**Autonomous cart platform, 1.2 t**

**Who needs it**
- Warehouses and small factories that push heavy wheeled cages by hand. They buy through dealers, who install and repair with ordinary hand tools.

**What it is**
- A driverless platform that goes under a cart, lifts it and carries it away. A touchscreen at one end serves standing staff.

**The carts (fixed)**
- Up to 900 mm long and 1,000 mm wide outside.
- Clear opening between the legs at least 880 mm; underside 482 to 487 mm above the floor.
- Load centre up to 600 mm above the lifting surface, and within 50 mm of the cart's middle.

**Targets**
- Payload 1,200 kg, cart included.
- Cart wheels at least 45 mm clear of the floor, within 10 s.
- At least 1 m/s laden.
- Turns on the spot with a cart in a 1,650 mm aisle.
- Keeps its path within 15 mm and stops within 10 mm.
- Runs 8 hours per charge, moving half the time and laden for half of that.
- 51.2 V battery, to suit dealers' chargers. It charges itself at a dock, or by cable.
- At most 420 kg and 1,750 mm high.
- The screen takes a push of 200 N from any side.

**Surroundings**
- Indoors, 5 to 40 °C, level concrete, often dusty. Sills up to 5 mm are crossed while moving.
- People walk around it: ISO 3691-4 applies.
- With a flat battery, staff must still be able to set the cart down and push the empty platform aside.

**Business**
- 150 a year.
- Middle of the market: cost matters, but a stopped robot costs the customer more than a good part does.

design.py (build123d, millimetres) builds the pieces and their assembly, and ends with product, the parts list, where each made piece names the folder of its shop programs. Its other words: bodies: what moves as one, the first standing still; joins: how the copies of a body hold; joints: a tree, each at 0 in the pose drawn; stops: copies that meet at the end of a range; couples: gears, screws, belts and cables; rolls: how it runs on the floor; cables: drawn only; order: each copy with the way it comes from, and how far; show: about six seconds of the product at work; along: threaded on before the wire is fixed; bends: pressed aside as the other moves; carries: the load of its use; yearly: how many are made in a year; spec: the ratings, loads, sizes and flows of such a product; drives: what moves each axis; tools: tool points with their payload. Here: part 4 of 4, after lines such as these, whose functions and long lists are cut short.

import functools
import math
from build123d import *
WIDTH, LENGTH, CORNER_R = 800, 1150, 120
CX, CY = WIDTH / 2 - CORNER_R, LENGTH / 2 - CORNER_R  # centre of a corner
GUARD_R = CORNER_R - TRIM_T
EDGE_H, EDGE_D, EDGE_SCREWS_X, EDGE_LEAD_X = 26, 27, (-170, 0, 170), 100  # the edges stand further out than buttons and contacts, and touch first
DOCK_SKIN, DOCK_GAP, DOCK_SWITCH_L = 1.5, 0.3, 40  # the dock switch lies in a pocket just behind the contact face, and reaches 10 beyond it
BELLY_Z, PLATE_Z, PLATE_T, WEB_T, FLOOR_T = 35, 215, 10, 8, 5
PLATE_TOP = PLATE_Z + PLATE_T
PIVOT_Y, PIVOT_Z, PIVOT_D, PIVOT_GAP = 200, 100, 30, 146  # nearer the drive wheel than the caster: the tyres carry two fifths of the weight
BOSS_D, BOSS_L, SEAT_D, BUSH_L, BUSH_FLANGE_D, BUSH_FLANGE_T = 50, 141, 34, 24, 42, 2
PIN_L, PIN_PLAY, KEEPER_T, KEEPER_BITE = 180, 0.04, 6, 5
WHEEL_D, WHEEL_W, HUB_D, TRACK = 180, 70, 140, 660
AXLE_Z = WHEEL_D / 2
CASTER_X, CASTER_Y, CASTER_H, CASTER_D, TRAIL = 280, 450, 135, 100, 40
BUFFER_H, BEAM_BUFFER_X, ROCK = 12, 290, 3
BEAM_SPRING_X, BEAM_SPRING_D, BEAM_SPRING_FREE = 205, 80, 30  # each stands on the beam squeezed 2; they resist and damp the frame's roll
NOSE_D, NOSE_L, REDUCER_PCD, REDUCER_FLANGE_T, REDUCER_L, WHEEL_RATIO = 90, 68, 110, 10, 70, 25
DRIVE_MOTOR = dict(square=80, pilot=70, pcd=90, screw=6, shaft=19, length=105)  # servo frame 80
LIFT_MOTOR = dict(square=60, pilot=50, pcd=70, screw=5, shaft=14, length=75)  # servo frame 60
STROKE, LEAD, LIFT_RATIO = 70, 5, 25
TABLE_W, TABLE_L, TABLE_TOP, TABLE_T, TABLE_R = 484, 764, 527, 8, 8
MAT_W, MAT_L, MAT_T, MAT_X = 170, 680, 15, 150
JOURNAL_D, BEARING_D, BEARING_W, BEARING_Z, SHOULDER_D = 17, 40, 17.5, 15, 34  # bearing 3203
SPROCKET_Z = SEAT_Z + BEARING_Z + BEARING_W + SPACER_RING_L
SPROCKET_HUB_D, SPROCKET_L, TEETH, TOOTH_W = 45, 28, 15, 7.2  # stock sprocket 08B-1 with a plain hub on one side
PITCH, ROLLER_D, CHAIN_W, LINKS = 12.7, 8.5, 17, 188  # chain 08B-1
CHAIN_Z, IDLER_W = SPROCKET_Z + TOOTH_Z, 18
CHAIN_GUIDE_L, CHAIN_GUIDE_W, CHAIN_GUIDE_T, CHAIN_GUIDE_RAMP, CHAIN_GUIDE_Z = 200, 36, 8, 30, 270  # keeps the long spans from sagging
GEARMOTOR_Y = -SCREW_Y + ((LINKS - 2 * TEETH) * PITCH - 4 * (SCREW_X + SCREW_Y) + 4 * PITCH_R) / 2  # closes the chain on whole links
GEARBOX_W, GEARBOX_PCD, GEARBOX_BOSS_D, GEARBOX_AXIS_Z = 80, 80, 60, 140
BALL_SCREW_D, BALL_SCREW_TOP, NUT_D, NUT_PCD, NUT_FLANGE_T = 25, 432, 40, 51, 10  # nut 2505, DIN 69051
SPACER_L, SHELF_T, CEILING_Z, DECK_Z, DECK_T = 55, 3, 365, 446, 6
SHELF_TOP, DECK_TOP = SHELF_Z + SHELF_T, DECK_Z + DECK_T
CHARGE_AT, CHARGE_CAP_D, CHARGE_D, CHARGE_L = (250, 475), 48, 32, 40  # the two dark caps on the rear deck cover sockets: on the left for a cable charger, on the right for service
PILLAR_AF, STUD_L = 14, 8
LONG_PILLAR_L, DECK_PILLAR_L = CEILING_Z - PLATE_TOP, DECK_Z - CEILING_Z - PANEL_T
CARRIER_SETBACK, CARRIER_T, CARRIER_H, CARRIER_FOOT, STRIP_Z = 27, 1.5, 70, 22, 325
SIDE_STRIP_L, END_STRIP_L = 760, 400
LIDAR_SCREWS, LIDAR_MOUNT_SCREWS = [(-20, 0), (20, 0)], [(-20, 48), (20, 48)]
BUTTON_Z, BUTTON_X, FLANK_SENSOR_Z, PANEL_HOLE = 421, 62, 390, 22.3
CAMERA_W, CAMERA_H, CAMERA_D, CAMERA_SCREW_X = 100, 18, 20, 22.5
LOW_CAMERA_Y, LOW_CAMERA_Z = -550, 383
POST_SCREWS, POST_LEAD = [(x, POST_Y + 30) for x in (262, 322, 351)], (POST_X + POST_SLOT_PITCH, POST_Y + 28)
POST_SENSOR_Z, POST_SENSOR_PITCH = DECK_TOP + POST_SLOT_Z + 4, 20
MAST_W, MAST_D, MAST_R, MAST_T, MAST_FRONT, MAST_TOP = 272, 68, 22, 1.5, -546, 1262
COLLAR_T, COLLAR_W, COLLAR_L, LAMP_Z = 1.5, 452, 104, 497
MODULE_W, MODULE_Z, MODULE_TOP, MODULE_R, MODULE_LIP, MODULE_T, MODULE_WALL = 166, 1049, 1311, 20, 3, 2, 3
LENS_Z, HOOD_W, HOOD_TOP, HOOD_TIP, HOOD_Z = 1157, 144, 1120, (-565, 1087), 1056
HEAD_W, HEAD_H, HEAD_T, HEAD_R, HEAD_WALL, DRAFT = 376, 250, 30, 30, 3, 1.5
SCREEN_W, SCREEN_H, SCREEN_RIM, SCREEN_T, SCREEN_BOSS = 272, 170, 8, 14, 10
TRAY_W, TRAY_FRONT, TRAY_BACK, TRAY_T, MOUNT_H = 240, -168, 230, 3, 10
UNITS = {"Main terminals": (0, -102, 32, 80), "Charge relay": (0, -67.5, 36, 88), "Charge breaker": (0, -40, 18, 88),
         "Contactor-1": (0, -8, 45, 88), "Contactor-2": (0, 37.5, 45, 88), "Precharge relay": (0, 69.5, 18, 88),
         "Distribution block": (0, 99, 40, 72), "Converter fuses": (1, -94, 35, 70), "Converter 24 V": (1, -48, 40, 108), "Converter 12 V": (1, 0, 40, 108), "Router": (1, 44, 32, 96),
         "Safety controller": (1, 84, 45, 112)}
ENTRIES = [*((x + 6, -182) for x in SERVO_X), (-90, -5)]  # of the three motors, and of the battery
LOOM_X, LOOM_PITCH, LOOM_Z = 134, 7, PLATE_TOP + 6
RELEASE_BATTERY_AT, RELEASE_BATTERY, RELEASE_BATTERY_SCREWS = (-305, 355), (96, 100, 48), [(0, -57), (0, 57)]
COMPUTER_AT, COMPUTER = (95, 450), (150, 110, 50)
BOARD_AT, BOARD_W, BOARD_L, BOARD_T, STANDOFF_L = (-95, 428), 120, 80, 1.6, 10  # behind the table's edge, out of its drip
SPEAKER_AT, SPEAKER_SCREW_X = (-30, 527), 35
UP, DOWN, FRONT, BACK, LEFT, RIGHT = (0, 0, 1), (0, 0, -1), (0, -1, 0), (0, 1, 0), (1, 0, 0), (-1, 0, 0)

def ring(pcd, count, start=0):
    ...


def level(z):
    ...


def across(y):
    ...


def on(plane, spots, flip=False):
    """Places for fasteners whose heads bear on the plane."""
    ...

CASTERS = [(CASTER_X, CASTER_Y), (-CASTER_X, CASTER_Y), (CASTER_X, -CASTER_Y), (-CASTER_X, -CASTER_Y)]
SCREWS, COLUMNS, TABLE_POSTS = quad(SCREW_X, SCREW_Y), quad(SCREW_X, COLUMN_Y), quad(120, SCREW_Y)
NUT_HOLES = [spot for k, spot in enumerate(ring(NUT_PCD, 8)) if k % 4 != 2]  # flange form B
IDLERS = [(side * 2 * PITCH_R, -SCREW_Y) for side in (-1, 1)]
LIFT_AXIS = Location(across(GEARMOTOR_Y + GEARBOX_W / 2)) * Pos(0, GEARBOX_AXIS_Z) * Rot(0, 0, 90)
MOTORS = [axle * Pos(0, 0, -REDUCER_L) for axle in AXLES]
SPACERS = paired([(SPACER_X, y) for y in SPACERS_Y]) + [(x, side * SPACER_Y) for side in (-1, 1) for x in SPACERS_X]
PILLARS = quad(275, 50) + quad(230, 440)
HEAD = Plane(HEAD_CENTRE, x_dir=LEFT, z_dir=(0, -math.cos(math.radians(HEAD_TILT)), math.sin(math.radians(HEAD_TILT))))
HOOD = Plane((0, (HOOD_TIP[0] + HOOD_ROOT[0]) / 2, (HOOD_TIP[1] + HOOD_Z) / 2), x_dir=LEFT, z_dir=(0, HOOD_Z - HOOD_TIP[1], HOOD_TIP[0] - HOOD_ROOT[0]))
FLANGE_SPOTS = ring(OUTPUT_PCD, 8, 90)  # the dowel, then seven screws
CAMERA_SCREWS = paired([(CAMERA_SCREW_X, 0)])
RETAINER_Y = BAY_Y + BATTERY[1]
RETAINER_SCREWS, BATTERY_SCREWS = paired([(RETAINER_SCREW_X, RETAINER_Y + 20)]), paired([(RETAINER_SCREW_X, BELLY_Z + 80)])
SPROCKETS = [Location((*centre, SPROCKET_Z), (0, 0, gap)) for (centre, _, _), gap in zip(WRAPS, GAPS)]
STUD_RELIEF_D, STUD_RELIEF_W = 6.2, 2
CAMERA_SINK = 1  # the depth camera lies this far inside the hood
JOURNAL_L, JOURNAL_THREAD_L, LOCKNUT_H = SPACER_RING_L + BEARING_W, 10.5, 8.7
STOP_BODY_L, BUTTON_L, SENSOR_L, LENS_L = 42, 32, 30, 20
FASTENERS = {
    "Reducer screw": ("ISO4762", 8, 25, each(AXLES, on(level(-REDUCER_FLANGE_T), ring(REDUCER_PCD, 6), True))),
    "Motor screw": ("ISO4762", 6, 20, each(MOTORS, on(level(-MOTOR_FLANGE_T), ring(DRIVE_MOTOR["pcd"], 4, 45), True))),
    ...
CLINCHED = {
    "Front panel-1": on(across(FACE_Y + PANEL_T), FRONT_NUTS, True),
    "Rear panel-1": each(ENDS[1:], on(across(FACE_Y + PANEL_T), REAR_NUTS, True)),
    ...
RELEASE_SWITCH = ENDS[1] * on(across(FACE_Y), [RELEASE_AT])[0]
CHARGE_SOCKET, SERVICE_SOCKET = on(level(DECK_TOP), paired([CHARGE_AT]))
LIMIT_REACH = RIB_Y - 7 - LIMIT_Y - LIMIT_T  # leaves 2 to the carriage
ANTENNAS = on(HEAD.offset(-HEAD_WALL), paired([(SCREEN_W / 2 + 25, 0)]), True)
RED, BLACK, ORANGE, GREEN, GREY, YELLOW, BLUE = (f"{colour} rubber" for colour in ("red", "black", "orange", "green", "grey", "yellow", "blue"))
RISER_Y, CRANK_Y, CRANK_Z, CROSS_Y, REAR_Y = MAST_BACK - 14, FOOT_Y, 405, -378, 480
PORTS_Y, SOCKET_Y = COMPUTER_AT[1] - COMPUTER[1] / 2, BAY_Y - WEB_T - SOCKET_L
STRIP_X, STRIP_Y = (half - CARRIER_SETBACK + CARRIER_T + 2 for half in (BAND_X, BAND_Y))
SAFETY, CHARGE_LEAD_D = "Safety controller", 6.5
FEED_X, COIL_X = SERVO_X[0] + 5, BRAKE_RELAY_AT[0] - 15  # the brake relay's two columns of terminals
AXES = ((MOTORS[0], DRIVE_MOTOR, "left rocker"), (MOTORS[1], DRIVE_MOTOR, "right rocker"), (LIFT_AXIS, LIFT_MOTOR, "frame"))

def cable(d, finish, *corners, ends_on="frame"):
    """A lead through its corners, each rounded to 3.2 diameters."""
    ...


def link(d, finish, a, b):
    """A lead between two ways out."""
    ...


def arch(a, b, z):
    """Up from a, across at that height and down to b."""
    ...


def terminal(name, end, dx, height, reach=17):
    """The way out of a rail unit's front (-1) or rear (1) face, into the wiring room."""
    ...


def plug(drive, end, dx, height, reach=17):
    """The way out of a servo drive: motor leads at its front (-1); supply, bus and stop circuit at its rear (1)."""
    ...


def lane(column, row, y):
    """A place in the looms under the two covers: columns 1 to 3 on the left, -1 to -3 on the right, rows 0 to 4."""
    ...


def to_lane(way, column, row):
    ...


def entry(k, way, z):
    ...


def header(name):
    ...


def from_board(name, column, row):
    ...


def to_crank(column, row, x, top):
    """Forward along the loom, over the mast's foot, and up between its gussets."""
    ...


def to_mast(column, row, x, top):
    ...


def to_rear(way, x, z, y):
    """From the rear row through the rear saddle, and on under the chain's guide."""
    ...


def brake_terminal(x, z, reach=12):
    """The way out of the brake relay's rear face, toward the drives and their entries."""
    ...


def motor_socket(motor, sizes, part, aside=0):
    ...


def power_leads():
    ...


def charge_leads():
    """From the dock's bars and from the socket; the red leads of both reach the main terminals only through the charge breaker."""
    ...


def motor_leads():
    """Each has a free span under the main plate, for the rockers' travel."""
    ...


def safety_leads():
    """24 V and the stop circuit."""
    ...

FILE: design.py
def brake_leads():
    """Each brake is fed through the brake relay: by its drive, or by the release switch from the release battery."""
    leads = []
    for drive, ((motor, sizes, body), way) in enumerate(zip(AXES, ((1, 3), (2, 3), (2, 2)))):
        start = plug(drive, -1, 11, 15 + 5 * drive)[0]
        feed, turn = brake_terminal(FEED_X, start[2])
        leads.append(cable(3, BLUE, start, *([(start[0], *turn[1:]), turn] if drive else []), feed))
        (out, turn), end = brake_terminal(COIL_X, LOOM_Z + 7 + 5 * drive), motor_socket(motor, sizes, "brake")
        x, y, z = entry(*way, 170)
        leads.append(cable(3, BLUE, out, turn, (x + 14, *turn[1:]), (x, y, turn[2]), (x, y, z), (x, *end[1:]) if body == "frame" else (*end[:2], z), end, ends_on=body))
    x, y, z = (RELEASE_SWITCH * Pos(0, 0, -STOP_BODY_L)).position
    face, low = RELEASE_BATTERY_AT[0] + RELEASE_BATTERY[0] / 2, lane(-3, 3, 0)[2]
    leads.append(cable(4, BLUE, *to_lane(terminal("Converter 24 V", 1, 10, 14, 13), -3, 3), lane(-3, 3, 375), (face, 375, low)))
    leads.append(cable(4, BLUE, (face, 395, z + 6), (x + 6, 395, z + 6), (x + 6, y - 25, z + 6), (x, y - 12, z + 6), (x, y, z + 6)))
    switch = [(x - 2, y, z - 1), (x - 2, y - 30, z + 2), (-175, 440, z + 2), (-175, 385, LOOM_Z), lane(-1, 0, 368)]
    leads.append(link(5, BLUE, switch, to_lane(brake_terminal(COIL_X, LOOM_Z, 16), -1, 0)))
    leads.append(cable(3, YELLOW, *to_rear(terminal(SAFETY, 1, 5, 21, 28), -27, 245, REAR_Y + 13), (x + 5, REAR_Y + 13, z - 7), (x + 5, y, z - 7)))
    return leads


def data_leads():
    """12 V, the computer, the mast and the interface board."""
    leads = [cable(5, finish, *to_rear(terminal(name, 1, 0, 30), x, 235, PORTS_Y)) for name, finish, x in (("Converter 12 V", BLUE, 20), ("Router", GREEN, 34))]
    leads.append(link(4, BLUE, from_board("supply", -1, 4), to_lane(terminal("Converter 12 V", 1, -10, 21, 20), -1, 4)))
    leads.append(cable(3, GREY, *arch(header("can"), (-100, 378, 0), 266)[:3], (55, 378, 258), (55, PORTS_Y, 258)))
    leads.append(link(4, GREY, [lane(2, 1, PORTS_Y)], to_lane(plug(0, 1, 0, 20, 13), 2, 1)))
    (x, y, _), face = SERVICE_SOCKET.position, COMPUTER_AT[0] - COMPUTER[0] / 2
    leads.append(cable(5, GREEN, *arch((x, y, DECK_TOP - CHARGE_L), (-180, 445), 385)[:3], (-8, 445, 385), (-8, 445, 260), (face, 445, 260)))
    x, y = SPEAKER_AT
    leads.append(cable(3, BLACK, (40, PORTS_Y + COMPUTER[1], 245), (40, y, 245), (x + 28, y, 245)))
    screen, hood = HEAD.from_local_coords((20, -50, -HEAD_WALL - SCREEN_T)), HOOD.from_local_coords((0, 0, -CAMERA_D - CAMERA_SINK))
    behind_screen, behind_hood = (p.Z + (RISER_Y - p.Y) * plane.z_dir.Z / plane.z_dir.Y for p, plane in ((screen, HEAD), (hood, HOOD)))
    leads.append(cable(6, BLACK, lane(1, 0, PORTS_Y), *to_mast(1, 0, screen.X, behind_screen), screen))
    leads.append(cable(4, BLACK, lane(2, 0, PORTS_Y), *to_mast(2, 0, 32, behind_hood), (0, RISER_Y, behind_hood), hood))
    leads.append(cable(4, BLACK, lane(3, 0, PORTS_Y), *to_mast(3, 0, 40, LENS_Z), (0, RISER_Y, LENS_Z), (0, MAST_FRONT - MODULE_T + LENS_L, LENS_Z)))
    leads.append(cable(4, BLACK, lane(1, 1, PORTS_Y), *to_crank(1, 1, 0, LOW_CAMERA_Z), (0, LOW_CAMERA_Y, LOW_CAMERA_Z)))
    for column, side, place in zip((1, 2), (1, -1), ANTENNAS):
        antenna = [HEAD.from_local_coords((side * 100, 0, -35)), *((place * Pos(0, 0, z)).position for z in (19, 4))]
        leads.append(cable(3, GREY, *to_lane(terminal("Router", -1, 10 * side, 6, 45 - 5 * column), column, 2), *to_mast(column, 2, side * 26, MAST_TOP + 110), *antenna))
    leads.append(cable(3, GREY, *from_board("lamp", -1, 3), *to_mast(-1, 3, -40, LAMP_Z), (0, RISER_Y, LAMP_Z), (0, MAST_FRONT + LENS_L, LAMP_Z)))
    for k, side in enumerate((1, -1)):
        z = FLANK_SENSOR_Z + 8
        leads.append(cable(3, GREY, *arch(header(f"flank {k + 1}"), (side * 200, 415), z)[:3], (side * 335, 415, z), (side * 335, 0, FLANK_SENSOR_Z), (side * (CX + GUARD_R - SENSOR_L), 0, FLANK_SENSOR_Z)))
        x, y, z = side * POST_LEAD[0], POST_LEAD[1], FLANK_SENSOR_Z + 20
        leads.append(cable(3, BLACK, *arch(header(f"post {k + 1}"), (side * 200, 415), z)[:3], (x, 415, z), (x, y, z), (x, y, POST_SENSOR_Z - 17)))
    turn = -END_STRIP_L / 2 - 20
    leads.append(cable(3, GREY, *arch(header("light"), (turn, STRIP_Y - 24), STRIP_Z)[:3], (turn, STRIP_Y, STRIP_Z), (-END_STRIP_L / 2, STRIP_Y, STRIP_Z)))
    corner = [(END_STRIP_L / 2, STRIP_Y), (STRIP_X - 40, STRIP_Y), (STRIP_X, STRIP_Y - 40), (STRIP_X, SIDE_STRIP_L / 2)]
    leads += [cable(3, GREY, *((sx * x, sy * y, STRIP_Z) for x, y in corner)) for sx, sy in ((1, 1), (1, -1), (-1, -1))]
    return leads


def cables():
    return power_leads() + charge_leads() + motor_leads() + brake_leads() + safety_leads() + data_leads()


# ---- Parts list
def made(name, material, finish, **more):
    return {name: {"folder": name.lower().replace(" ", "_"), "material": material, "finish": finish, **more}}


def family(material, finish, *names):
    return {name: made(name, material, finish)[name] for name in names}


def bought(what, finish, grams, material="steel", **more):
    return {"bought": what, "finish": finish, "grams": grams, "material": material, **more}


def thread(d, start, end, male=False, pitch=None):
    return {"male": male, "d": d, "pitch": pitch or {3: 0.5, 4: 0.7, 5: 0.8, 6: 1, 8: 1.25}[d], "from": start, "to": end}


def tapped(plane, spots, d, depth):
    return [thread(d, place.position, (place * Pos(0, 0, -depth)).position) for place in on(plane, spots)]


def barrel(d, z0, z1, male=True):
    return [thread(d, (0, 0, z0), (0, 0, z1), male, 1)]


def flipped(plane):
    return Location(plane) * Rot(180, 0, 0)


def motor_parts(name, what, grams):
    shares = {"motor": ("black paint", 0.58), "rotor": ("steel", 0.2), "brake": ("dark grey paint", 0.17), "encoder": ("black plastic", 0.05)}
    return {f"{name} {part}": bought(what, finish, round(grams * share)) for part, (finish, share) in shares.items()}


S235, DC01, STAINLESS, ALUMINIUM, C45 = "mild steel S235", "steel DC01", "stainless steel 304", "aluminium 5052-H32", "steel C45"
WHITE, DARK, TABLE_BLACK, FRAME_GREY = "#e4e2e6 paint", "black plastic", "#1d1e24 paint", "#3a3d42 paint"
CASTER = "twin-wheel swivel caster 100 mm, polyurethane on steel, 750 kg, plate 105 x 80"
WHEEL_REDUCER = "planetary wheel reducer 25:1, size 90, taper roller output bearings, lip seal"
LIFT_REDUCER = "right-angle planetary reducer 25:1, size 80"
BALL_SCREW = "ball screw 25 x 5 with flanged nut and wipers, ends machined, flange tapped M6"
THRUST_BEARING, IDLER = "double-row angular contact bearing 3203-2RS", "idler sprocket 08B-1, 15 teeth, with ball bearing"
BATTERY_SOCKET = "blind-mating battery socket, floating contacts, 2 x 120 A and 6 signal pins"
BATTERY_PACK = "battery LiFePO4 51.2 V 54 Ah, 50 A, with BMS protection, fuse, thermistor, two-pole breaker 63 A and handles"
SERVO_DRIVE = "servo drive 48 V, 25 A, 60 A peak, CANopen, quick stop input, safe torque off, brake output"
TOUCHSCREEN = "touchscreen 12.5 inch, open frame, 12 V 10 W"
STUD = [thread(8, (0, 0, -STUD_RELIEF_W), (0, 0, -STUD_RELIEF_W - STUD_L), True)]
PIECES = {
    **made("Main plate", S235, FRAME_GREY, threads=tapped(level(PLATE_TOP), PILLARS, 8, PLATE_T)),
    **family(S235, FRAME_GREY, "Web", "Front wall", "Bay wall", "Battery floor", "Outrigger", "Web strut", "Lug brace", "Pivot lug", "Caster pad", "Pivot boss"),
    **family("structural steel S355", FRAME_GREY, "Rocker arm", "End beam"),
    **family(S235, FRAME_GREY, "Carriage plate", "Long rib", "Cross rib", "End rib", "Nut gusset", "Table post", "Mast foot", "Mast gusset", "Mast tube", "Tube cap", "Mast tie"),
    **family(S235, "zinc steel", "Keeper", "Battery retainer", "Stop washer", "Limit bracket", "Camera bracket", "Neck plate"),
    **family(S235, TABLE_BLACK, "Table plate", "Apron", "Left post", "Right post"),
    **family(C45, "zinc steel", "Wheel hub", "Screw housing", "Idler spacer"),
    **family(C45, "chrome", "Pivot pin", "Guide column"),
    **made("Spacer ring", C45, "blackened steel"),
    **made("Guide bush", "phosphor bronze", "bronze"),
    **made("Nut shim", STAINLESS, "stainless steel"),
    **made("Chain guide", "acetal (POM)", DARK),
    **family(DC01, WHITE, "Front panel", "Rear panel", "Battery door", "Side panel", "Ceiling", "Front fascia", "Rear fascia", "Side fascia", "Mast shell", "Mast cover"),
    **family(STAINLESS, "brushed stainless steel", "Corner guard", "Mirrored guard", "Kick strip"),
    **family(ALUMINIUM, WHITE, "Shelf", "Front deck", "Rear deck"),
    **family(ALUMINIUM, "aluminium", "Tray", "Loom cover", "End carrier", "Side carrier", "Lidar mount"),
    **family("ABS", "#e4e2e6 plastic", "Head shell", "Bezel"),
    **family(STAINLESS, "polished stainless steel", "Mast collar", "Side trim", "End trim"),
    **made("Mast cove", "PA12", WHITE),
    **made("Camera module", "PA12", "#85868c paint"),
    **made("Long pillar", "free-cutting steel 11SMnPb30", "zinc steel", threads=STUD + tapped(level(LONG_PILLAR_L), [(0, 0)], 8, 15)),
    **made("Deck pillar", "free-cutting steel 11SMnPb30", "zinc steel", threads=STUD),
    **made("Tyre", "rubber NR", "#26262a rubber"),
    **made("Mat", "rubber NBR", "#45464b rubber"),
    **made("Diffuser", "acrylic", "#8df7ee plastic"),
    **made("Scanner baffle", "acrylic", DARK),
    **made("Insulator", "acetal (POM)", "#d5d6e0 plastic"),
    **made("Terminal plate", "phenolic laminate", "#6b3d22 plastic"),
    **made("Contact bar", "copper", "copper"),
    **made("Interface board", "FR4", "green plastic"),
    **{name: {"bought": f"{standard} M{d}x{length}", "finish": "zinc steel" if standard == "ISO4762" else "stainless steel"} for name, (standard, d, length, _) in FASTENERS.items()},

    **{name: {"bought": size} for name, size in {"Idler washer": "ISO7089 M12", "Idler nut": "ISO7040 M12",
                                                 "Contact nut": "ISO7040 M5", "Clinch nut": "CLINCH M4", "Screen insert": "INSERT M3x5", "Head insert": "INSERT M4x6"}.items()},
    "Buffer": bought("rubber buffer 25 x 12 with M6 stud", "black rubber", 16, "rubber", threads=barrel(6, 0, 9)),
    "Beam spring": bought(f"cellular polyurethane buffer {BEAM_SPRING_D} x {BEAM_SPRING_FREE} free, steel-faced, with M8 stud, 7.8 kN at 13 mm", "#c9a24a rubber", 240, "foam",
                          threads=[thread(8, (0, 0, 0), (0, 0, PLATE_T - 1), True)]),
    "Pivot bush": bought("flanged plain bush 30 x 34 x 26, bronze-backed, PTFE-lined, runs dry", "bronze", 45, "bronze"),
    "Caster plate": bought(CASTER, "zinc steel", 1000),
    "Caster fork": bought(CASTER, "zinc steel", 1100),
    "Caster wheels": bought(CASTER, "#2b2b30 plastic", 1500, "polyurethane"),
    "Wheel reducer": bought(WHEEL_REDUCER, "dark grey paint", 2900, threads=tapped(flipped(level(-REDUCER_L)), ring(DRIVE_MOTOR["pcd"], 4, 45), 6, 14)),
    "Wheel reducer output": bought(WHEEL_REDUCER, "steel", 1500, threads=tapped(level(NOSE_L), FLANGE_SPOTS[1:], 6, 14)),
    "Wheel reducer input": bought(WHEEL_REDUCER, "steel", 300),
    "Wheel dowel": bought("diamond locating pin, hardened and ground, head 6 g6 x 6, shank 4 p6 x 8", "steel", 1.5),
    **motor_parts("Wheel", "servo motor 48 V 750 W, frame 80, 2.4 N m at 3000 rpm, with 24 V brake 4 N m and safety encoder", 3800),
    "Lift reducer": bought(LIFT_REDUCER, "dark grey paint", 3000, threads=tapped(level(PLATE_Z), ring(GEARBOX_PCD, 4, 45), 6, 14)
                           + tapped(flipped(across(GEARBOX_W / 2) * Pos(0, GEARBOX_AXIS_Z)), ring(LIFT_MOTOR["pcd"], 4, 45), 5, 14)),
    "Lift reducer output": bought(LIFT_REDUCER, "steel", 850, threads=tapped(level(SPROCKET_L - 0.5), [(0, 0)], 6, 15)),
    "Lift reducer input": bought(LIFT_REDUCER, "steel", 200),
    **motor_parts("Lift", "servo motor 48 V 400 W, frame 60, 1.27 N m at 3000 rpm, with 24 V brake 1.5 N m and absolute encoder", 1900),
    "Ball screw": bought(BALL_SCREW, "steel", 620, threads=barrel(JOURNAL_D, -JOURNAL_L, -JOURNAL_L - JOURNAL_THREAD_L)),
    "Ball nut": bought(BALL_SCREW, "steel", 420, threads=tapped(Plane.XY, NUT_HOLES, 6, NUT_FLANGE_T)),
    "Screw bearing outer": bought(THRUST_BEARING, "steel", 55),
    "Screw bearing inner": bought(THRUST_BEARING, "steel", 45),
    "Circlip": bought("circlip DIN 472 40 x 1.75", "blackened steel", 5, "spring steel", flexible=True),
    "Locknut": bought("self-locking slotted nut GUK M17 x 1", "zinc steel", 22, threads=barrel(JOURNAL_D, 1 - LOCKNUT_H, 1, False)),
    "Sprocket": bought("sprocket 08B-1, 15 teeth, hardened, plain hub 45, 28 long, bore 17 H7 with keyway", "blackened steel", 350),
    "Key": bought("parallel key DIN 6885 5 x 5 x 16", "steel", 3),
    "Sprocket washer": bought("shaft end washer 6.4 x 24 x 2", "zinc steel", 7),
    "Idler": bought(IDLER, "blackened steel", 170),
    "Idler bearing": bought(IDLER, "steel", 45),
    "Chain": bought(f"roller chain 08B-1, {LINKS} links", "steel", 1650),
    "Limit switch": bought("inductive proximity sensor M12, 4 mm, 24 V", "nickel", 30, "brass", threads=barrel(12, -16, LIMIT_REACH)),
    "Battery": bought(BATTERY_PACK, "#24467a paint", 33000, threads=tapped(flipped(across(RETAINER_Y)), [(x, -z) for x, z in BATTERY_SCREWS], 6, 12)),
    "Breaker": bought(BATTERY_PACK, "light grey plastic", 250, "PA6"),
    "Guide pin": bought("tapered locating pin 16 x 34, hardened, with M8 stud", "steel", 48, threads=[thread(8, (0, 0, 0), (0, 0, -WEB_T), True)]),
    "Battery socket": bought(BATTERY_SOCKET, DARK, 76, "PA6"),
    "Socket contact": bought(BATTERY_SOCKET, "brass", 7, "brass"),
    "Contact sleeve": bought("brass spacer 10 x 5.3 x 10", "brass", 4.8, "brass"),
    "Ring lug": bought("ring cable lug 10 mm2, M5", "copper", 5, "copper"),
    "Contact washer": bought("heavy washer DIN 7349 5.3 x 15 x 2", "zinc steel", 2.4),
    "Tray mount": bought("rubber mount 16 x 10, M5 male and female", "black rubber", 8, threads=[thread(5, (0, 0, 0), (0, 0, -8), True), *tapped(level(MOUNT_H), [(0, 0)], 5, 7)]),
    "Servo drive": bought(f"{SERVO_DRIVE}, no dynamic brake: phases open when unpowered", "black paint", 620, "aluminium"),
    "Lift drive": bought(f"{SERVO_DRIVE}, chopper and dynamic brake", "black paint", 650, "aluminium"),
    "Brake relay": bought("relay module, three relays of two change-over contacts, 6 A, coils 24 V, with suppressors", "grey plastic", 110, "PA6"),
    "Rail": bought("top-hat rail EN 60715 35 x 7.5", "zinc steel", 75),
    "Main terminals": bought("terminal block, two poles, 125 A, five outlets", "light grey plastic", 170, "PA6"),
    "Precharge relay": bought("precharge relay, two poles, with its 22 ohm 25 W resistor, 80 V DC, coil 24 V", "grey plastic", 120, "PA6"),
    "Contactor": bought("safety contactor, two poles, 80 A 80 V DC, coil 24 V", "grey plastic", 480, "PA6"),
    "Distribution block": bought("distribution block, two poles, 100 A, with three 30 A slow fuses", "blue plastic", 160, "PA6"),
    "Converter fuses": bought("fuse holder 10 x 38, two ways, with 6 A DC fuses and a return terminal", "light grey plastic", 120, "PA6"),
    "Router": bought("Wi-Fi router with Ethernet switch, 24 V 5 W", "dark grey paint", 350, "aluminium"),
    "Charge relay": bought("charge relay, two poles, 63 A 80 V DC, coil 24 V", "grey plastic", 380, "PA6"),
    "Charge breaker": bought("miniature circuit breaker, one pole, 40 A 125 V DC, 10 kA", "light grey plastic", 125, "PA6"),
    "Converter 24 V": bought("DC-DC converter 48 V to 24 V 150 W", "aluminium", 520, "aluminium"),
    "Converter 12 V": bought("DC-DC converter 48 V to 12 V 120 W", "aluminium", 510, "aluminium"),
    "Safety controller": bought("safety controller 24 V 4 W, two channels, with speed, ramp and curve monitor for two encoders, and Ethernet", "yellow plastic", 300, "PA6"),
    "Computer": bought("fanless computer 12 V 30 W with inertial sensor", "dark grey paint", 1400, "aluminium"),
    "Speaker": bought("boxed speaker 4 ohm 5 W", DARK, 90, "ABS"),
    "Brake resistor": bought("brake resistor 1.5 ohm 200 W, aluminium case, with thermal switch", "aluminium", 480, "aluminium"),
    "Release battery": bought("buffer battery module 24 V 1.2 Ah, sealed lead, with its charger and fuse", DARK, 1300, "ABS"),
    "Cable entry": bought("split rubber cable entry, four ways of 3 to 9 mm, for a 52 x 16 slot", "black rubber", 12, "rubber"),
    "Wiper": bought("self-adhesive rubber wiper strip 16 x 3", "black rubber", 75, "rubber"),
    "Rear saddle": bought("harness saddle 96 x 32", DARK, 7, "PA6"),
    "Loom saddle": bought("harness saddle 24 x 41", DARK, 5, "PA6"),
    "Mast saddle": bought("harness saddle 96 x 20", DARK, 6, "PA6"),
    "Grommet": bought("rubber grommet for a 7 mm hole, 6 mm panel", "black rubber", 1, "rubber"),
    "Board standoff": bought("hex standoff M3 x 10, male and female", "brass", 2, "brass", threads=[thread(3, (0, 0, 0), (0, 0, -6), True), *tapped(level(STANDOFF_L), [(0, 0)], 3, 8)]),
    "Skirt spacer": bought("hex standoff M5 x 55, male and female", "zinc steel", 36, threads=[thread(5, (0, 0, 0), (0, 0, -9), True), *tapped(level(SPACER_L), [(0, 0)], 5, 12)]),
    "Guide standoff": bought("hex standoff M5 x 45, male and female", "zinc steel", 30, threads=[thread(5, (0, 0, 0), (0, 0, -9), True), *tapped(level(CHAIN_GUIDE_Z - PLATE_TOP), [(0, 0)], 5, 12)]),
    "Lidar": bought("safety laser scanner, 270 degrees, 3 m protective field, 24 V 4 W", DARK, 350, "PC", threads=tapped(flipped(Plane.XY), LIDAR_SCREWS, 5, 10)),
    "Safety edge": bought("safety contact edge 26 x 27 on its aluminium rail", "black rubber", 330, "aluminium", threads=tapped(flipped(Plane.XZ), [(x, 0) for x in EDGE_SCREWS_X], 4, 9)),
    "End light strip": bought("RGB LED strip 12 V 4 W, self-adhesive", "white plastic", 25, "silicone"),
    "Side light strip": bought("RGB LED strip 12 V 7 W, self-adhesive", "white plastic", 45, "silicone"),
    "Stop button": bought("emergency stop button, flat 40 mm mushroom, 22 mm, two break contacts", "#a81c30 plastic", 60, "PA6", threads=barrel(22, 0, -14)),
    "Push button": bought("push button switch 22 mm, 2 A 60 V", "stainless steel", 35, "stainless steel", threads=barrel(22, 0, -14)),
    "Release switch": bought("selector switch 22 mm, three positions, one sprung, two make and two break contacts, 6 A 24 V", DARK, 70, "PA6", threads=barrel(22, 0, -14)),
    "Charge socket": bought("charging socket, two shrouded poles, 50 A 80 V DC, M32, with its cap and two break contacts that the plug opens", DARK, 85, "PA6", threads=barrel(CHARGE_D, 0, -16)),
    "Service socket": bought("Ethernet panel socket RJ45, M32, with its cap", DARK, 45, "PA6", threads=barrel(CHARGE_D, 0, -16)),
    "Charge socket nut": bought("panel nut M32 x 1", "nickel", 12, "brass", threads=barrel(CHARGE_D, 0, 5, False)),
    "Dock switch": bought("coded magnetic safety switch M12, two channels, 12 mm, 24 V", DARK, 20, "PBT", threads=barrel(12, 0, -DOCK_SWITCH_L)),
    "Button nut": bought("panel nut M22 x 1", "nickel", 6, "brass", threads=barrel(22, 0, 4, False)),
    "Flank sensor": bought("photoelectric sensor M12, 12 V", DARK, 20, "PBT", threads=barrel(12, 0, -SENSOR_L)),
    "Sensor nut": bought("sensor nut M12 x 1", "nickel", 4, "brass", threads=barrel(12, 0, 4, False)),
    "Depth camera": bought("stereo depth camera, USB 5 V 2 W", DARK, 75, "aluminium", threads=tapped(flipped(Plane.XY), CAMERA_SCREWS, 3, 7)),
    "Cart sensor": bought("photoelectric distance sensor, 12 V", DARK, 25, "PBT", threads=tapped(Plane.XY, [(0, side * POST_SENSOR_PITCH / 2) for side in (1, -1)], 4, 9)),
    "Mast lamp": bought("LED indicator lamp M12, white, 12 V 0.3 W", "#ffffff plastic", 10, "PC", threads=barrel(12, 0, -LENS_L)),
    "Mast camera": bought("barrel camera M16, USB 5 V 1 W", DARK, 20, "aluminium", threads=barrel(16, 0, -LENS_L)),
    "Mast camera nut": bought("panel nut M16 x 1", "nickel", 5, "brass", threads=barrel(16, 0, 4, False)),
    "Touchscreen": bought(TOUCHSCREEN, "black paint", 950, "aluminium"),
    "Screen glass": bought(TOUCHSCREEN, "#dfe3f5 plastic", 110, "glass"),
    "Antenna": bought("Wi-Fi patch antenna, self-adhesive", DARK, 12, "ABS"),
}


def named(name, count=None, batch=0):
    """The copies of a piece: all of a fastener, or one batch of so many."""
    count = count or len(FASTENERS[name][3])
    return [f"{name}-{batch * count + k + 1}" for k in range(count)]


def nth(k, *names):
    return [f"{name}-{k + 1}" for name in names]


def joined(kind, one, others):
    return [[other, one, kind] for other in others]


def pairs(kind, these, those):
    return [[a, b, kind] for a, b in zip(these, those)]


SIDES = ("left", "right")
CARRIERS = ("left rocker", "right rocker", "beam", "beam")  # of the four casters
BODIES = {
    "frame": [],
    "beam": ["End beam-1", "Pivot boss-3", *named("Pivot bush", 2, 2), *named("Caster pad", 2, 1), *named("Caster plate", 2, 1), *named("Caster screw", 8, 1)],
    "table": [*nth(0, "Carriage plate", "Table plate"), *(c for name in ("Long rib", "Cross rib", "End rib", "Apron", "Mat") for c in named(name, 2)),
              *(c for name in ("Nut gusset", "Table post", "Ball nut", "Nut shim", "Guide bush") for c in named(name, 4)), *(c for name in ("Nut screw", "Guide screw", "Table screw") for c in named(name))],
    "lift sprocket": ["Lift reducer output-1", "Sprocket-5", "Key-5", "Sprocket washer-1", "Sprocket screw-1"],
    "lift rotor": nth(0, "Lift rotor", "Lift reducer input"),
}
JOINTS, COUPLES, STOPS = [], [], []


def hinge(name, carrier, at, axis, **more):
    JOINTS.append({"name": name, "type": "hinge", "on": carrier, "moves": name, "at": at, "axis": axis, **more})


JOINTS.append({"name": "lift", "type": "slide", "on": "frame", "moves": "table", "at": (0, 0, TABLE_TOP), "axis": UP, "range": [-STROKE, 0]})
STOPS += [{"joint": "lift", "at": 0, "between": ["Guide bush-1", "Stop washer-1"]}, {"joint": "lift", "at": -STROKE, "between": ["Guide bush-1", "Guide column-1"]}]
SUSPENSION = {"range": [-ROCK, ROCK], "holds_by": "load"}  # only an uneven floor moves beam and rockers
hinge("beam", "frame", (0, -CASTER_Y, PIVOT_Z), BACK, **SUSPENSION)
STOPS += [{"joint": "beam", "at": -ROCK, "between": ["End beam-1", "Buffer-3"]}, {"joint": "beam", "at": ROCK, "between": ["End beam-1", "Buffer-6"]}]
for k, side in enumerate(SIDES):
    rocker, wheel, rotor = f"{side} rocker", f"{side} wheel", f"{side} rotor"
    BODIES[rocker] = [*nth(k, "Rocker arm", "Caster pad", "Caster plate", "Pivot boss", "Wheel reducer", "Wheel motor", "Wheel brake", "Wheel encoder"),
                      *named("Pivot bush", 2, k), *named("Caster screw", 4, k), *named("Reducer screw", 6, k), *named("Motor screw", 4, k)]
    BODIES[wheel] = [*nth(k, "Wheel reducer output", "Wheel hub", "Tyre", "Wheel dowel"), *named("Wheel screw", 7, k)]
    BODIES[rotor] = nth(k, "Wheel rotor", "Wheel reducer input")
    hinge(rocker, "frame", (CASTERS[k][0], PIVOT_Y, PIVOT_Z), LEFT, **SUSPENSION)
    hinge(wheel, rocker, ((1 - 2 * k) * TRACK / 2, 0, AXLE_Z), LEFT)
    hinge(rotor, rocker, MOTORS[k].position, LEFT)
    COUPLES.append({"follows": rotor, "drive": wheel, "ratio": WHEEL_RATIO, "between": nth(k, "Wheel reducer input", "Wheel reducer output"), "unit": True})
    STOPS += [{"joint": rocker, "at": at, "between": [f"Rocker arm-{k + 1}", f"Buffer-{3 * k + n}"]} for at, n in ((ROCK, 1), (-ROCK, 2))]
for k, (x, y) in enumerate(CASTERS):
    swivel, roller = f"swivel {k + 1}", f"caster {k + 1}"
    BODIES[swivel], BODIES[roller] = nth(k, "Caster fork"), nth(k, "Caster wheels")
    hinge(swivel, CARRIERS[k], (x, y, CASTER_H), UP)
    hinge(roller, swivel, (x, y + TRAIL, CASTER_D / 2), LEFT)
for k, (x, y) in enumerate(SCREWS):
    spindle = f"screw {k + 1}"
    BODIES[spindle] = nth(k, "Ball screw", "Screw bearing inner", "Spacer ring", "Locknut", "Sprocket", "Key")
    hinge(spindle, "frame", (x, y, SPROCKET_Z), UP)
    COUPLES.append({"follows": spindle, "drive": "lift", "ratio": -360 / LEAD, "between": nth(k, "Ball screw", "Ball nut"), "unit": True})
    if k:
        COUPLES.append({"follows": spindle, "drive": "screw 1", "between": [f"Sprocket-{k + 1}", "Sprocket-1"], "belt": "Chain-1"})
hinge("lift sprocket", "frame", (0, GEARMOTOR_Y, SPROCKET_Z), UP)
hinge("lift rotor", "frame", LIFT_AXIS.position, BACK)
COUPLES += [{"follows": "lift sprocket", "drive": "screw 1", "between": ["Sprocket-5", "Sprocket-1"], "belt": "Chain-1", "crossed": True},
            {"follows": "lift rotor", "drive": "lift sprocket", "ratio": LIFT_RATIO, "between": nth(0, "Lift reducer input", "Lift reducer output"), "unit": True}]
for k, (x, y) in enumerate(IDLERS):
    BODIES[f"idler {k + 1}"] = nth(k, "Idler")
    hinge(f"idler {k + 1}", "frame", (x, y, CHAIN_Z), UP)
    COUPLES.append({"follows": f"idler {k + 1}", "drive": "screw 1", "between": [f"Idler-{k + 1}", "Sprocket-1"], "belt": "Chain-1"})

CLINCH_SHEETS = [sheet for sheet, places in CLINCHED.items() for _ in places]
CLINCH_NUTS = {sheet: [f"Clinch nut-{k + 1}" for k, holder in enumerate(CLINCH_SHEETS) if holder == sheet] for sheet in CLINCHED}
RAIL_UNITS = [name if "-" in name else f"{name}-1" for name in UNITS]
JOINS = [
    *joined("weld", "Main plate-1", [*named("Web", 2), "Front wall-1", "Bay wall-1", *named("Outrigger", 6), *named("Lug brace", 2), *named("Pivot lug", 3)]),
    *(join for k in range(2) for join in joined("weld", f"Web-{k + 1}", ["Front wall-1", "Bay wall-1", "Battery floor-1", "Web strut-1", *named("Outrigger", 3, k)])),
    *(join for k in range(2) for join in joined("weld", f"Pivot lug-{k + 1}", named("Outrigger", 3, k)[:2])),
    *(join for brace in named("Lug brace", 2) for join in joined("weld", brace, ["Front wall-1", "Pivot lug-3"])),
    *pairs("weld", named("Caster pad", 4), [*named("Rocker arm", 2), "End beam-1", "End beam-1"]),
    *pairs("weld", named("Pivot boss", 3), [*named("Rocker arm", 2), "End beam-1"]),
    *(join for k in range(3) for join in joined("press", f"Pivot boss-{k + 1}", named("Pivot bush", 2, k))),
    *pairs("overmould", named("Tyre", 2), named("Wheel hub", 2)),
    *pairs("press", named("Wheel dowel", 2), named("Wheel hub", 2)),  # with retaining compound
    *pairs("snap", named("Circlip", 4), named("Screw housing", 4)),
    *joined("weld", "Carriage plate-1", [*named("Long rib", 2), *named("Cross rib", 2), *named("End rib", 2), *named("Nut gusset", 4), *named("Table post", 4)]),
    *(join for k in range(2) for join in joined("weld", f"Long rib-{k + 1}", [*named("Cross rib", 2), *named("End rib", 2), *named("Nut gusset", 2, k)])),
    *(join for sheet, nuts in CLINCH_NUTS.items() for join in joined("press", sheet, nuts)),
    *joined("weld", "Table plate-1", named("Apron", 2)),
    *joined("glue", "Table plate-1", named("Mat", 2)),
    *([unit, f"Rail-{rail + 1}", "snap"] for unit, (rail, *_) in zip(RAIL_UNITS, UNITS.values())),
    *pairs("glue", named("End light strip", 2) + named("Side light strip", 2), named("End carrier", 2) + named("Side carrier", 2)),
    *joined("weld", "Ceiling-1", ["Front fascia-1", "Rear fascia-1", *named("Side fascia", 2)]),
    *joined("weld", "Mast foot-1", named("Mast gusset", 2)),
    *(join for k in range(2) for join in joined("weld", f"Mast tube-{k + 1}", [*nth(k, "Mast gusset", "Tube cap"), *named("Mast tie", 2)])),
    *joined("glue", "Mast collar-1", ["Front deck-1", "Mast cove-1"]),
    *pairs("glue", named("Side trim", 2) + named("End trim", 2), [*named("Side fascia", 2), "Front fascia-1", "Rear fascia-1"]),
    *pairs("glue", named("Wiper", 2), ["Front deck-1", "Rear deck-1"]),
    *joined("snap", "Main plate-1", named("Cable entry", len(ENTRIES))),
    *joined("press", "Bezel-1", named("Screen insert", 4) + named("Head insert", 4)),  # knurled and set hot, here and in the module
    *joined("press", "Camera module-1", named("Head insert", 2, 2)),
    *joined("glue", "Bezel-1", named("Antenna", 2)),
    *joined("snap", "Front deck-1", named("Grommet", 2)),
]


# ---- Order of assembly
def put(what, way=None, travel=0):
    return {"put": [what] if isinstance(what, str) else what, **({"from": way, "travel": travel} if way else {})}


def group(name, *steps):
    return {"group": name, "steps": list(steps)}


def drive_in(name, count=None, batch=0):
    """Screws come in along their own axis."""
    _, _, length, places = FASTENERS[name]
    way = Plane(places[batch * (count or 0)]).z_dir
    return put(named(name, count, batch), tuple(way), length + 5)


def with_nuts(sheet):
    """A sheet, and its nuts pressed in from behind."""
    return put(sheet), put(CLINCH_NUTS[sheet], tuple(Plane(CLINCHED[sheet][0]).z_dir), 5)


def against(way):
    return tuple(-v for v in way)


def pivot_steps(k, out):
    return [put(f"Pivot boss-{k + 1}", out, BOSS_L), *(put(bush, way, BUSH_L + 5) for bush, way in zip(named("Pivot bush", 2, k), (against(out), out)))]


def caster_steps(k):
    return [put(nth(k, "Caster plate", "Caster fork", "Caster wheels"), DOWN, 40), drive_in("Caster screw", 4, k)]


def pin_steps(k, out):
    return [put(f"Pivot pin-{k + 1}", out, PIN_L + 10), {"put": [f"Keeper-{k + 1}"], "path": [(0, 0, KEEPER_BITE + 1), Vector(out) * 110]}, drive_in("Keeper screw", 2, k)]


def rocker_steps(k, out):
    return [group(f"wheel {k + 1}", put(f"Wheel hub-{k + 1}"), put(f"Tyre-{k + 1}", out, WHEEL_W + 5),  # the tyre is cured on its hub
                  put(f"Wheel dowel-{k + 1}", against(out), 40)),
            group(f"rocker {k + 1}", put(f"Rocker arm-{k + 1}"), put(f"Caster pad-{k + 1}", DOWN, 20), *pivot_steps(k, out),
                  put(nth(k, "Wheel reducer", "Wheel reducer output", "Wheel reducer input"), against(out), 90), drive_in("Reducer screw", 6, k),
                  put(nth(k, "Wheel motor", "Wheel rotor", "Wheel brake", "Wheel encoder"), against(out), 40), drive_in("Motor screw", 4, k),
                  put(f"@wheel {k + 1}", out, 70), drive_in("Wheel screw", 7, k), *caster_steps(k)),
            put(f"@rocker {k + 1}", DOWN, 200), *pin_steps(k, out)]


def spindle_steps(k):
    sideways = tuple(Plane(SPROCKETS[k]).x_dir)
    return [group(f"bearing {k + 1}", put(f"Screw housing-{k + 1}"), put(nth(k, "Screw bearing outer", "Screw bearing inner"), UP, 30), put(f"Circlip-{k + 1}", UP, 10)),
            group(f"spindle {k + 1}", put(nth(k, "Ball screw", "Ball nut")), put(f"Key-{k + 1}", sideways, 10), put(f"Sprocket-{k + 1}", DOWN, 70),
                  put(f"Spacer ring-{k + 1}", DOWN, 40), put(f"@bearing {k + 1}", DOWN, 40), put(f"Locknut-{k + 1}", DOWN, 35)),
            put(f"@spindle {k + 1}", UP, 20)]


def skirt_steps(k, end, side):
    return [put(f"Corner guard-{k + 1}", (side[0], end[1], 0), 40), put(f"Mirrored guard-{k + 1}", (-side[0], end[1], 0), 40), drive_in("Guard screw", 4, k)]


HEAD_OUT, HOOD_OUT = tuple(HEAD.z_dir), tuple(HOOD.z_dir)
ORDER = [
    put("Main plate-1"), put(named("Web", 2), DOWN, 20), put(["Front wall-1"], FRONT, 20), put("Bay wall-1", DOWN, 190), put("Battery floor-1", DOWN, 20),
    put("Web strut-1", DOWN, 50), put(named("Outrigger", 6), DOWN, 190), put(named("Lug brace", 2), DOWN, 190), put(named("Pivot lug", 3), DOWN, 160),
    put(["Battery socket-1", *named("Socket contact", 2)], FRONT, 15), {"put": named("Socket screw"), "path": [(0, -35, 0), (0, -35, -200)]},
    put("Guide pin-1", BACK, 15), put(named("Buffer", 6) + named("Beam spring", 2), DOWN, 15), put(named("Cable entry", len(ENTRIES)), UP, 15), put(named("Guide column", 4), UP, 10), drive_in("Column screw"),
    group("gearmotor", put(nth(0, "Lift reducer", "Lift reducer output", "Lift reducer input")), put(nth(0, "Lift motor", "Lift rotor", "Lift brake", "Lift encoder"), BACK, 40), drive_in("Lift motor screw")),
    put("@gearmotor", DOWN, 260), drive_in("Gearbox screw"),
    put("Key-5", tuple(Plane(SPROCKETS[5]).x_dir), 10), put("Sprocket-5", UP, 35), put("Sprocket washer-1", UP, 10), drive_in("Sprocket screw"),
    *(step for k in range(4) for step in spindle_steps(k)), drive_in("Housing screw"),
    put(named("Guide standoff", 6), UP, 15), put(named("Chain guide", 3), UP, 10), drive_in("Chain guide screw"),
    put(named("Loom cover", 2), UP, 50), drive_in("Loom cover screw"),
    put(named("Idler spacer", 2), UP, 70), *(put(nth(k, "Idler", "Idler bearing"), UP, 30) for k in range(2)), drive_in("Idler bolt"),
    put(named("Idler washer", 2), DOWN, 25), put(named("Idler nut", 2), DOWN, 25), {"put": ["Chain-1"], "in_place": "wound"},  # laid round and closed by its connecting link
    *rocker_steps(0, LEFT), *rocker_steps(1, RIGHT),
    group("beam", put("End beam-1"), put(named("Caster pad", 2, 1), DOWN, 20), *pivot_steps(2, FRONT), *caster_steps(2), *caster_steps(3)),
    put("@beam", DOWN, 200), *pin_steps(2, FRONT),
    group("limits", put("Limit bracket-1"), put(named("Limit switch", 2), FRONT, 25), put(["Sensor nut-4", "Sensor nut-6"], FRONT, 30), put(["Sensor nut-5", "Sensor nut-7"], BACK, 20)),
    put(named("Tray mount", 4), UP, 15),
    group("tray", *with_nuts("Tray-1"), put(named("Rail", 2), UP, 25), drive_in("Rail screw"), put([*named("Servo drive", 2), "Lift drive-1"], UP, 25), drive_in("Servo screw"), *(put(unit, UP, 120) for unit in RAIL_UNITS)),
    put("@tray", UP, 60), drive_in("Tray screw"), put("@limits", UP, 200), drive_in("Limit bracket screw"),
    put("Computer-1", UP, 20), drive_in("Computer screw"), put("Speaker-1", UP, 20), drive_in("Speaker screw"), put([*named("Loom saddle", 4), "Rear saddle-1"], UP, 10), drive_in("Saddle screw"),
    put("Brake resistor-1", UP, 20), drive_in("Resistor screw"), put("Release battery-1", UP, 20), drive_in("Release battery screw"), put("Brake relay-1", UP, 20), drive_in("Brake relay screw"),
    put(named("Board standoff", 4), UP, 12), put("Interface board-1", UP, 20), drive_in("Board screw"),
    *(step for k in range(2) for step in (group(f"scanner {k + 1}", put(f"Lidar mount-{k + 1}"), put(f"Lidar-{k + 1}", UP, 10), drive_in("Lidar screw", 2, k)), put(f"@scanner {k + 1}", UP, 20))),
    drive_in("Lidar mount screw"),
    group("carriage", put("Carriage plate-1"), put(named("Table post", 4), UP, 20), put(named("Long rib", 2), UP, 130), put(named("Cross rib", 2), UP, 130),
          put(named("End rib", 2), UP, 130), put(named("Nut gusset", 4), UP, 130)),
    put(named("Nut shim", 4), UP, 55), put(named("Guide bush", 4), UP, 55), put("@carriage", UP, 60),
    drive_in("Guide screw"), drive_in("Nut screw"), put(named("Stop washer", 4), UP, 10), drive_in("Washer screw"),
    put(named("Skirt spacer", len(SPACERS)), UP, 15), put(named("Long pillar", len(PILLARS)), UP, 20),
    group("front skirt", *with_nuts("Front panel-1"), put("Safety edge-1", FRONT, 10), drive_in("Edge screw", 3, 0), put("Insulator-1", FRONT, 10), drive_in("Insulator screw"),
          group("terminals", put("Terminal plate-1"), put("Dock switch-1", FRONT, 35), put("Sensor nut-9", FRONT, 15), put("Sensor nut-8", BACK, 35)), put("@terminals", BACK, 20),
          put(named("Contact sleeve", 4), FRONT, 18), put(named("Contact bar", 2), FRONT, 10), drive_in("Contact screw"),
          put(named("Contact washer", 4), BACK, 20), put(named("Ring lug", 2), BACK, 20), put(named("Contact nut", 4), BACK, 20)),
    group("rear skirt", *with_nuts("Rear panel-1"), put("Release switch-1", BACK, 50), put("Button nut-5", FRONT, 45)),
    group("left skirt", *with_nuts("Side panel-1")), group("right skirt", *with_nuts("Side panel-2")),
    put("@front skirt", FRONT, 60), put("@rear skirt", BACK, 60), put("@left skirt", LEFT, 60), put("@right skirt", RIGHT, 60),
    group("shelf", *with_nuts("Shelf-1")), put("@shelf", UP, 250), drive_in("Shelf screw"),
    *skirt_steps(0, FRONT, LEFT), *skirt_steps(1, BACK, RIGHT), drive_in("Guard screw", 4, 2), drive_in("Guard screw", 4, 3),
    put("Kick strip-1", LEFT, 190), put("Kick strip-2", RIGHT, 190), drive_in("Kick screw", 4, 0), drive_in("Kick screw", 4, 1), drive_in("Kick screw", 2, 4), drive_in("Kick screw", 2, 5),
    put(named("End carrier", 2) + named("Side carrier", 2), UP, 90), drive_in("Carrier screw"),
    *(put(strip, way, 10) for strip, way in zip(named("End light strip", 2) + named("Side light strip", 2), (FRONT, BACK, LEFT, RIGHT))),
    put(named("Diffuser", 2) + named("Scanner baffle", 2), UP, 90),
    group("fascia", put("Ceiling-1"), put("Front fascia-1", FRONT, 130), put("Rear fascia-1", BACK, 130), put("Side fascia-1", LEFT, 10), put("Side fascia-2", RIGHT, 10),
          group("low camera", *with_nuts("Camera bracket-1"), put("Depth camera-1", FRONT, 10), drive_in("Camera screw", 2, 0)), put("@low camera", UP, 90), drive_in("Camera bracket screw"),
          put(["Stop button-1", *named("Push button", 2)], FRONT, 50), put(["Button nut-1", *named("Button nut", 2, 1)], BACK, 45), put("Stop button-2", BACK, 50), put("Button nut-2", FRONT, 45),
          put("Flank sensor-1", LEFT, 35), put("Sensor nut-1", RIGHT, 35), put("Flank sensor-2", RIGHT, 35), put("Sensor nut-2", LEFT, 35)),
    put("@fascia", UP, 170), put(named("Deck pillar", len(PILLARS)), UP, 20),
    group("spine", put("Mast foot-1"), put(named("Mast gusset", 2), UP, 20), put("Mast tube-1", LEFT, 20), put("Mast tube-2", RIGHT, 20), put(named("Mast tie", 2), FRONT, 30), put(named("Tube cap", 2), UP, 10)),
    put("@spine", UP, 320), drive_in("Mast screw"),
    group("front deck", put("Front deck-1"), put("Wiper-1", DOWN, 10), put("Mast collar-1", UP, 10), put("Mast cove-1", UP, 10)),
    group("rear deck", put("Rear deck-1"), put("Wiper-2", DOWN, 10), put(["Charge socket-1", "Service socket-1"], UP, 45), put(named("Charge socket nut", 2), DOWN, 40)),
    put("@front deck", UP, 830), put("@rear deck", UP, 90), drive_in("Deck screw"), put(named("Grommet", 2), UP, 10),
    put("Side trim-1", LEFT, 190), put("Side trim-2", RIGHT, 190), put(named("End trim", 2), UP, 20),
    put(["Left post-1", "Right post-1"], UP, 20), drive_in("Post screw"), put(named("Cart sensor", 2), BACK, 10), drive_in("Cart sensor screw"),
    group("table top", put("Table plate-1"), put("Apron-1", FRONT, 20), put("Apron-2", BACK, 20), put(named("Mat", 2), UP, 10)),
    put("@table top", UP, 100), drive_in("Table screw"),
    group("cameras", put("Camera module-1"), put(named("Head insert", 2, 2), BACK, 10), put("Depth camera-2", HOOD_OUT, 30), drive_in("Camera screw", 2, 1), put("Mast camera-1", FRONT, 25), put("Mast camera nut-1", BACK, 20)),
    group("column", put("Mast shell-1"), put("Mast lamp-1", FRONT, 25), put("Sensor nut-3", BACK, 25), put("@cameras", UP, 230), drive_in("Module screw")),
    put("@column", UP, 820), put(named("Mast saddle", 2), BACK, 35), drive_in("Mast saddle screw"),
    put("Mast cover-1", BACK, 10), drive_in("Cover screw"), put("Head shell-1", UP, 60), put("Neck plate-1", UP, 290), drive_in("Neck screw"),
    group("screen", put("Bezel-1"), put(named("Screen insert", 4) + named("Head insert", 4), against(HEAD_OUT), 30), put(named("Antenna", 2), against(HEAD_OUT), 30),
          put(["Touchscreen-1", "Screen glass-1"], against(HEAD_OUT), 30), drive_in("Screen screw")),
    put("@screen", HEAD_OUT, 20), drive_in("Head screw"),
    put(["Battery-1", "Breaker-1"], BACK, 490), put("Battery retainer-1", BACK, 50), drive_in("Battery screw"), drive_in("Retainer screw"),
    group("door", put("Battery door-1"), put("Safety edge-2", BACK, 10), drive_in("Edge screw", 3, 1)), put("@door", BACK, 20), drive_in("Door screw"),
]


def swivelled(angle):
    return {f"swivel {k + 1}": angle for k in range(len(CASTERS))}


PAYLOAD_KG, WHEEL_SPEED = 1200, 3000 * 6 / WHEEL_RATIO
product = {
    "name": "Autonomous cart-lifting platform with screen mast, 1.2 t",
    "yearly": 150,
    "pieces": PIECES,
    "bodies": BODIES,
    "joins": JOINS,
    "joints": JOINTS,
    "stops": STOPS,
    "couples": COUPLES,
    "bends": [[spring, "End beam-1"] for spring in named("Beam spring", 2)],
    # Wheels: 2.4 N m x 25 x 0.92. Lift: 1.27 N m x 25 x 0.88 through the chain (0.95) to screws of lead 5 (0.9) gives 30 kN, and the drive's current limit holds it there
    "drives": [*({"joint": f"{side} wheel", "by": nth(k, "Wheel motor", "Wheel rotor"), "rated": 55, "peak": 150, "speed": WHEEL_SPEED, "brake": True} for k, side in enumerate(SIDES)),
               {"joint": "lift", "by": ["Lift motor-1", "Lift rotor-1"], "rated": 20000, "peak": 30000, "speed": 10, "brake": True}],
    "tools": [{"on": "Table plate-1", "at": (0, 0, TABLE_TOP + MAT_T), "payload_kg": PAYLOAD_KG}],
    "rolls": {"along": FRONT, "wheels": [*([f"{side} wheel", f"Tyre-{k + 1}"] for k, side in enumerate(SIDES)), *([f"caster {k + 1}", f"Caster wheels-{k + 1}"] for k in range(4))]},
    "carries": [{"on": named("Mat", 2), "newtons": round(PAYLOAD_KG * 9.81)}],
    "cables": cables(),
    "order": ORDER,
    "show": [{"move": {"lift": -STROKE}, "seconds": 1}, {"move": {"roll": -120, **swivelled(180)}, "seconds": 0.7}, {"move": {"roll": -700}, "seconds": 1},
             {"move": {"lift": 0}, "seconds": 1.2}, {"light": True, "seconds": 0.3}, {"move": {"roll": -580, **swivelled(0)}, "seconds": 0.7}, {"move": {"roll": 300}, "seconds": 1.4}],
    "spec": {"grams": 340000, "size": [WIDTH, None, 1555], "volts": 51.2, "run_hours": 8},
}
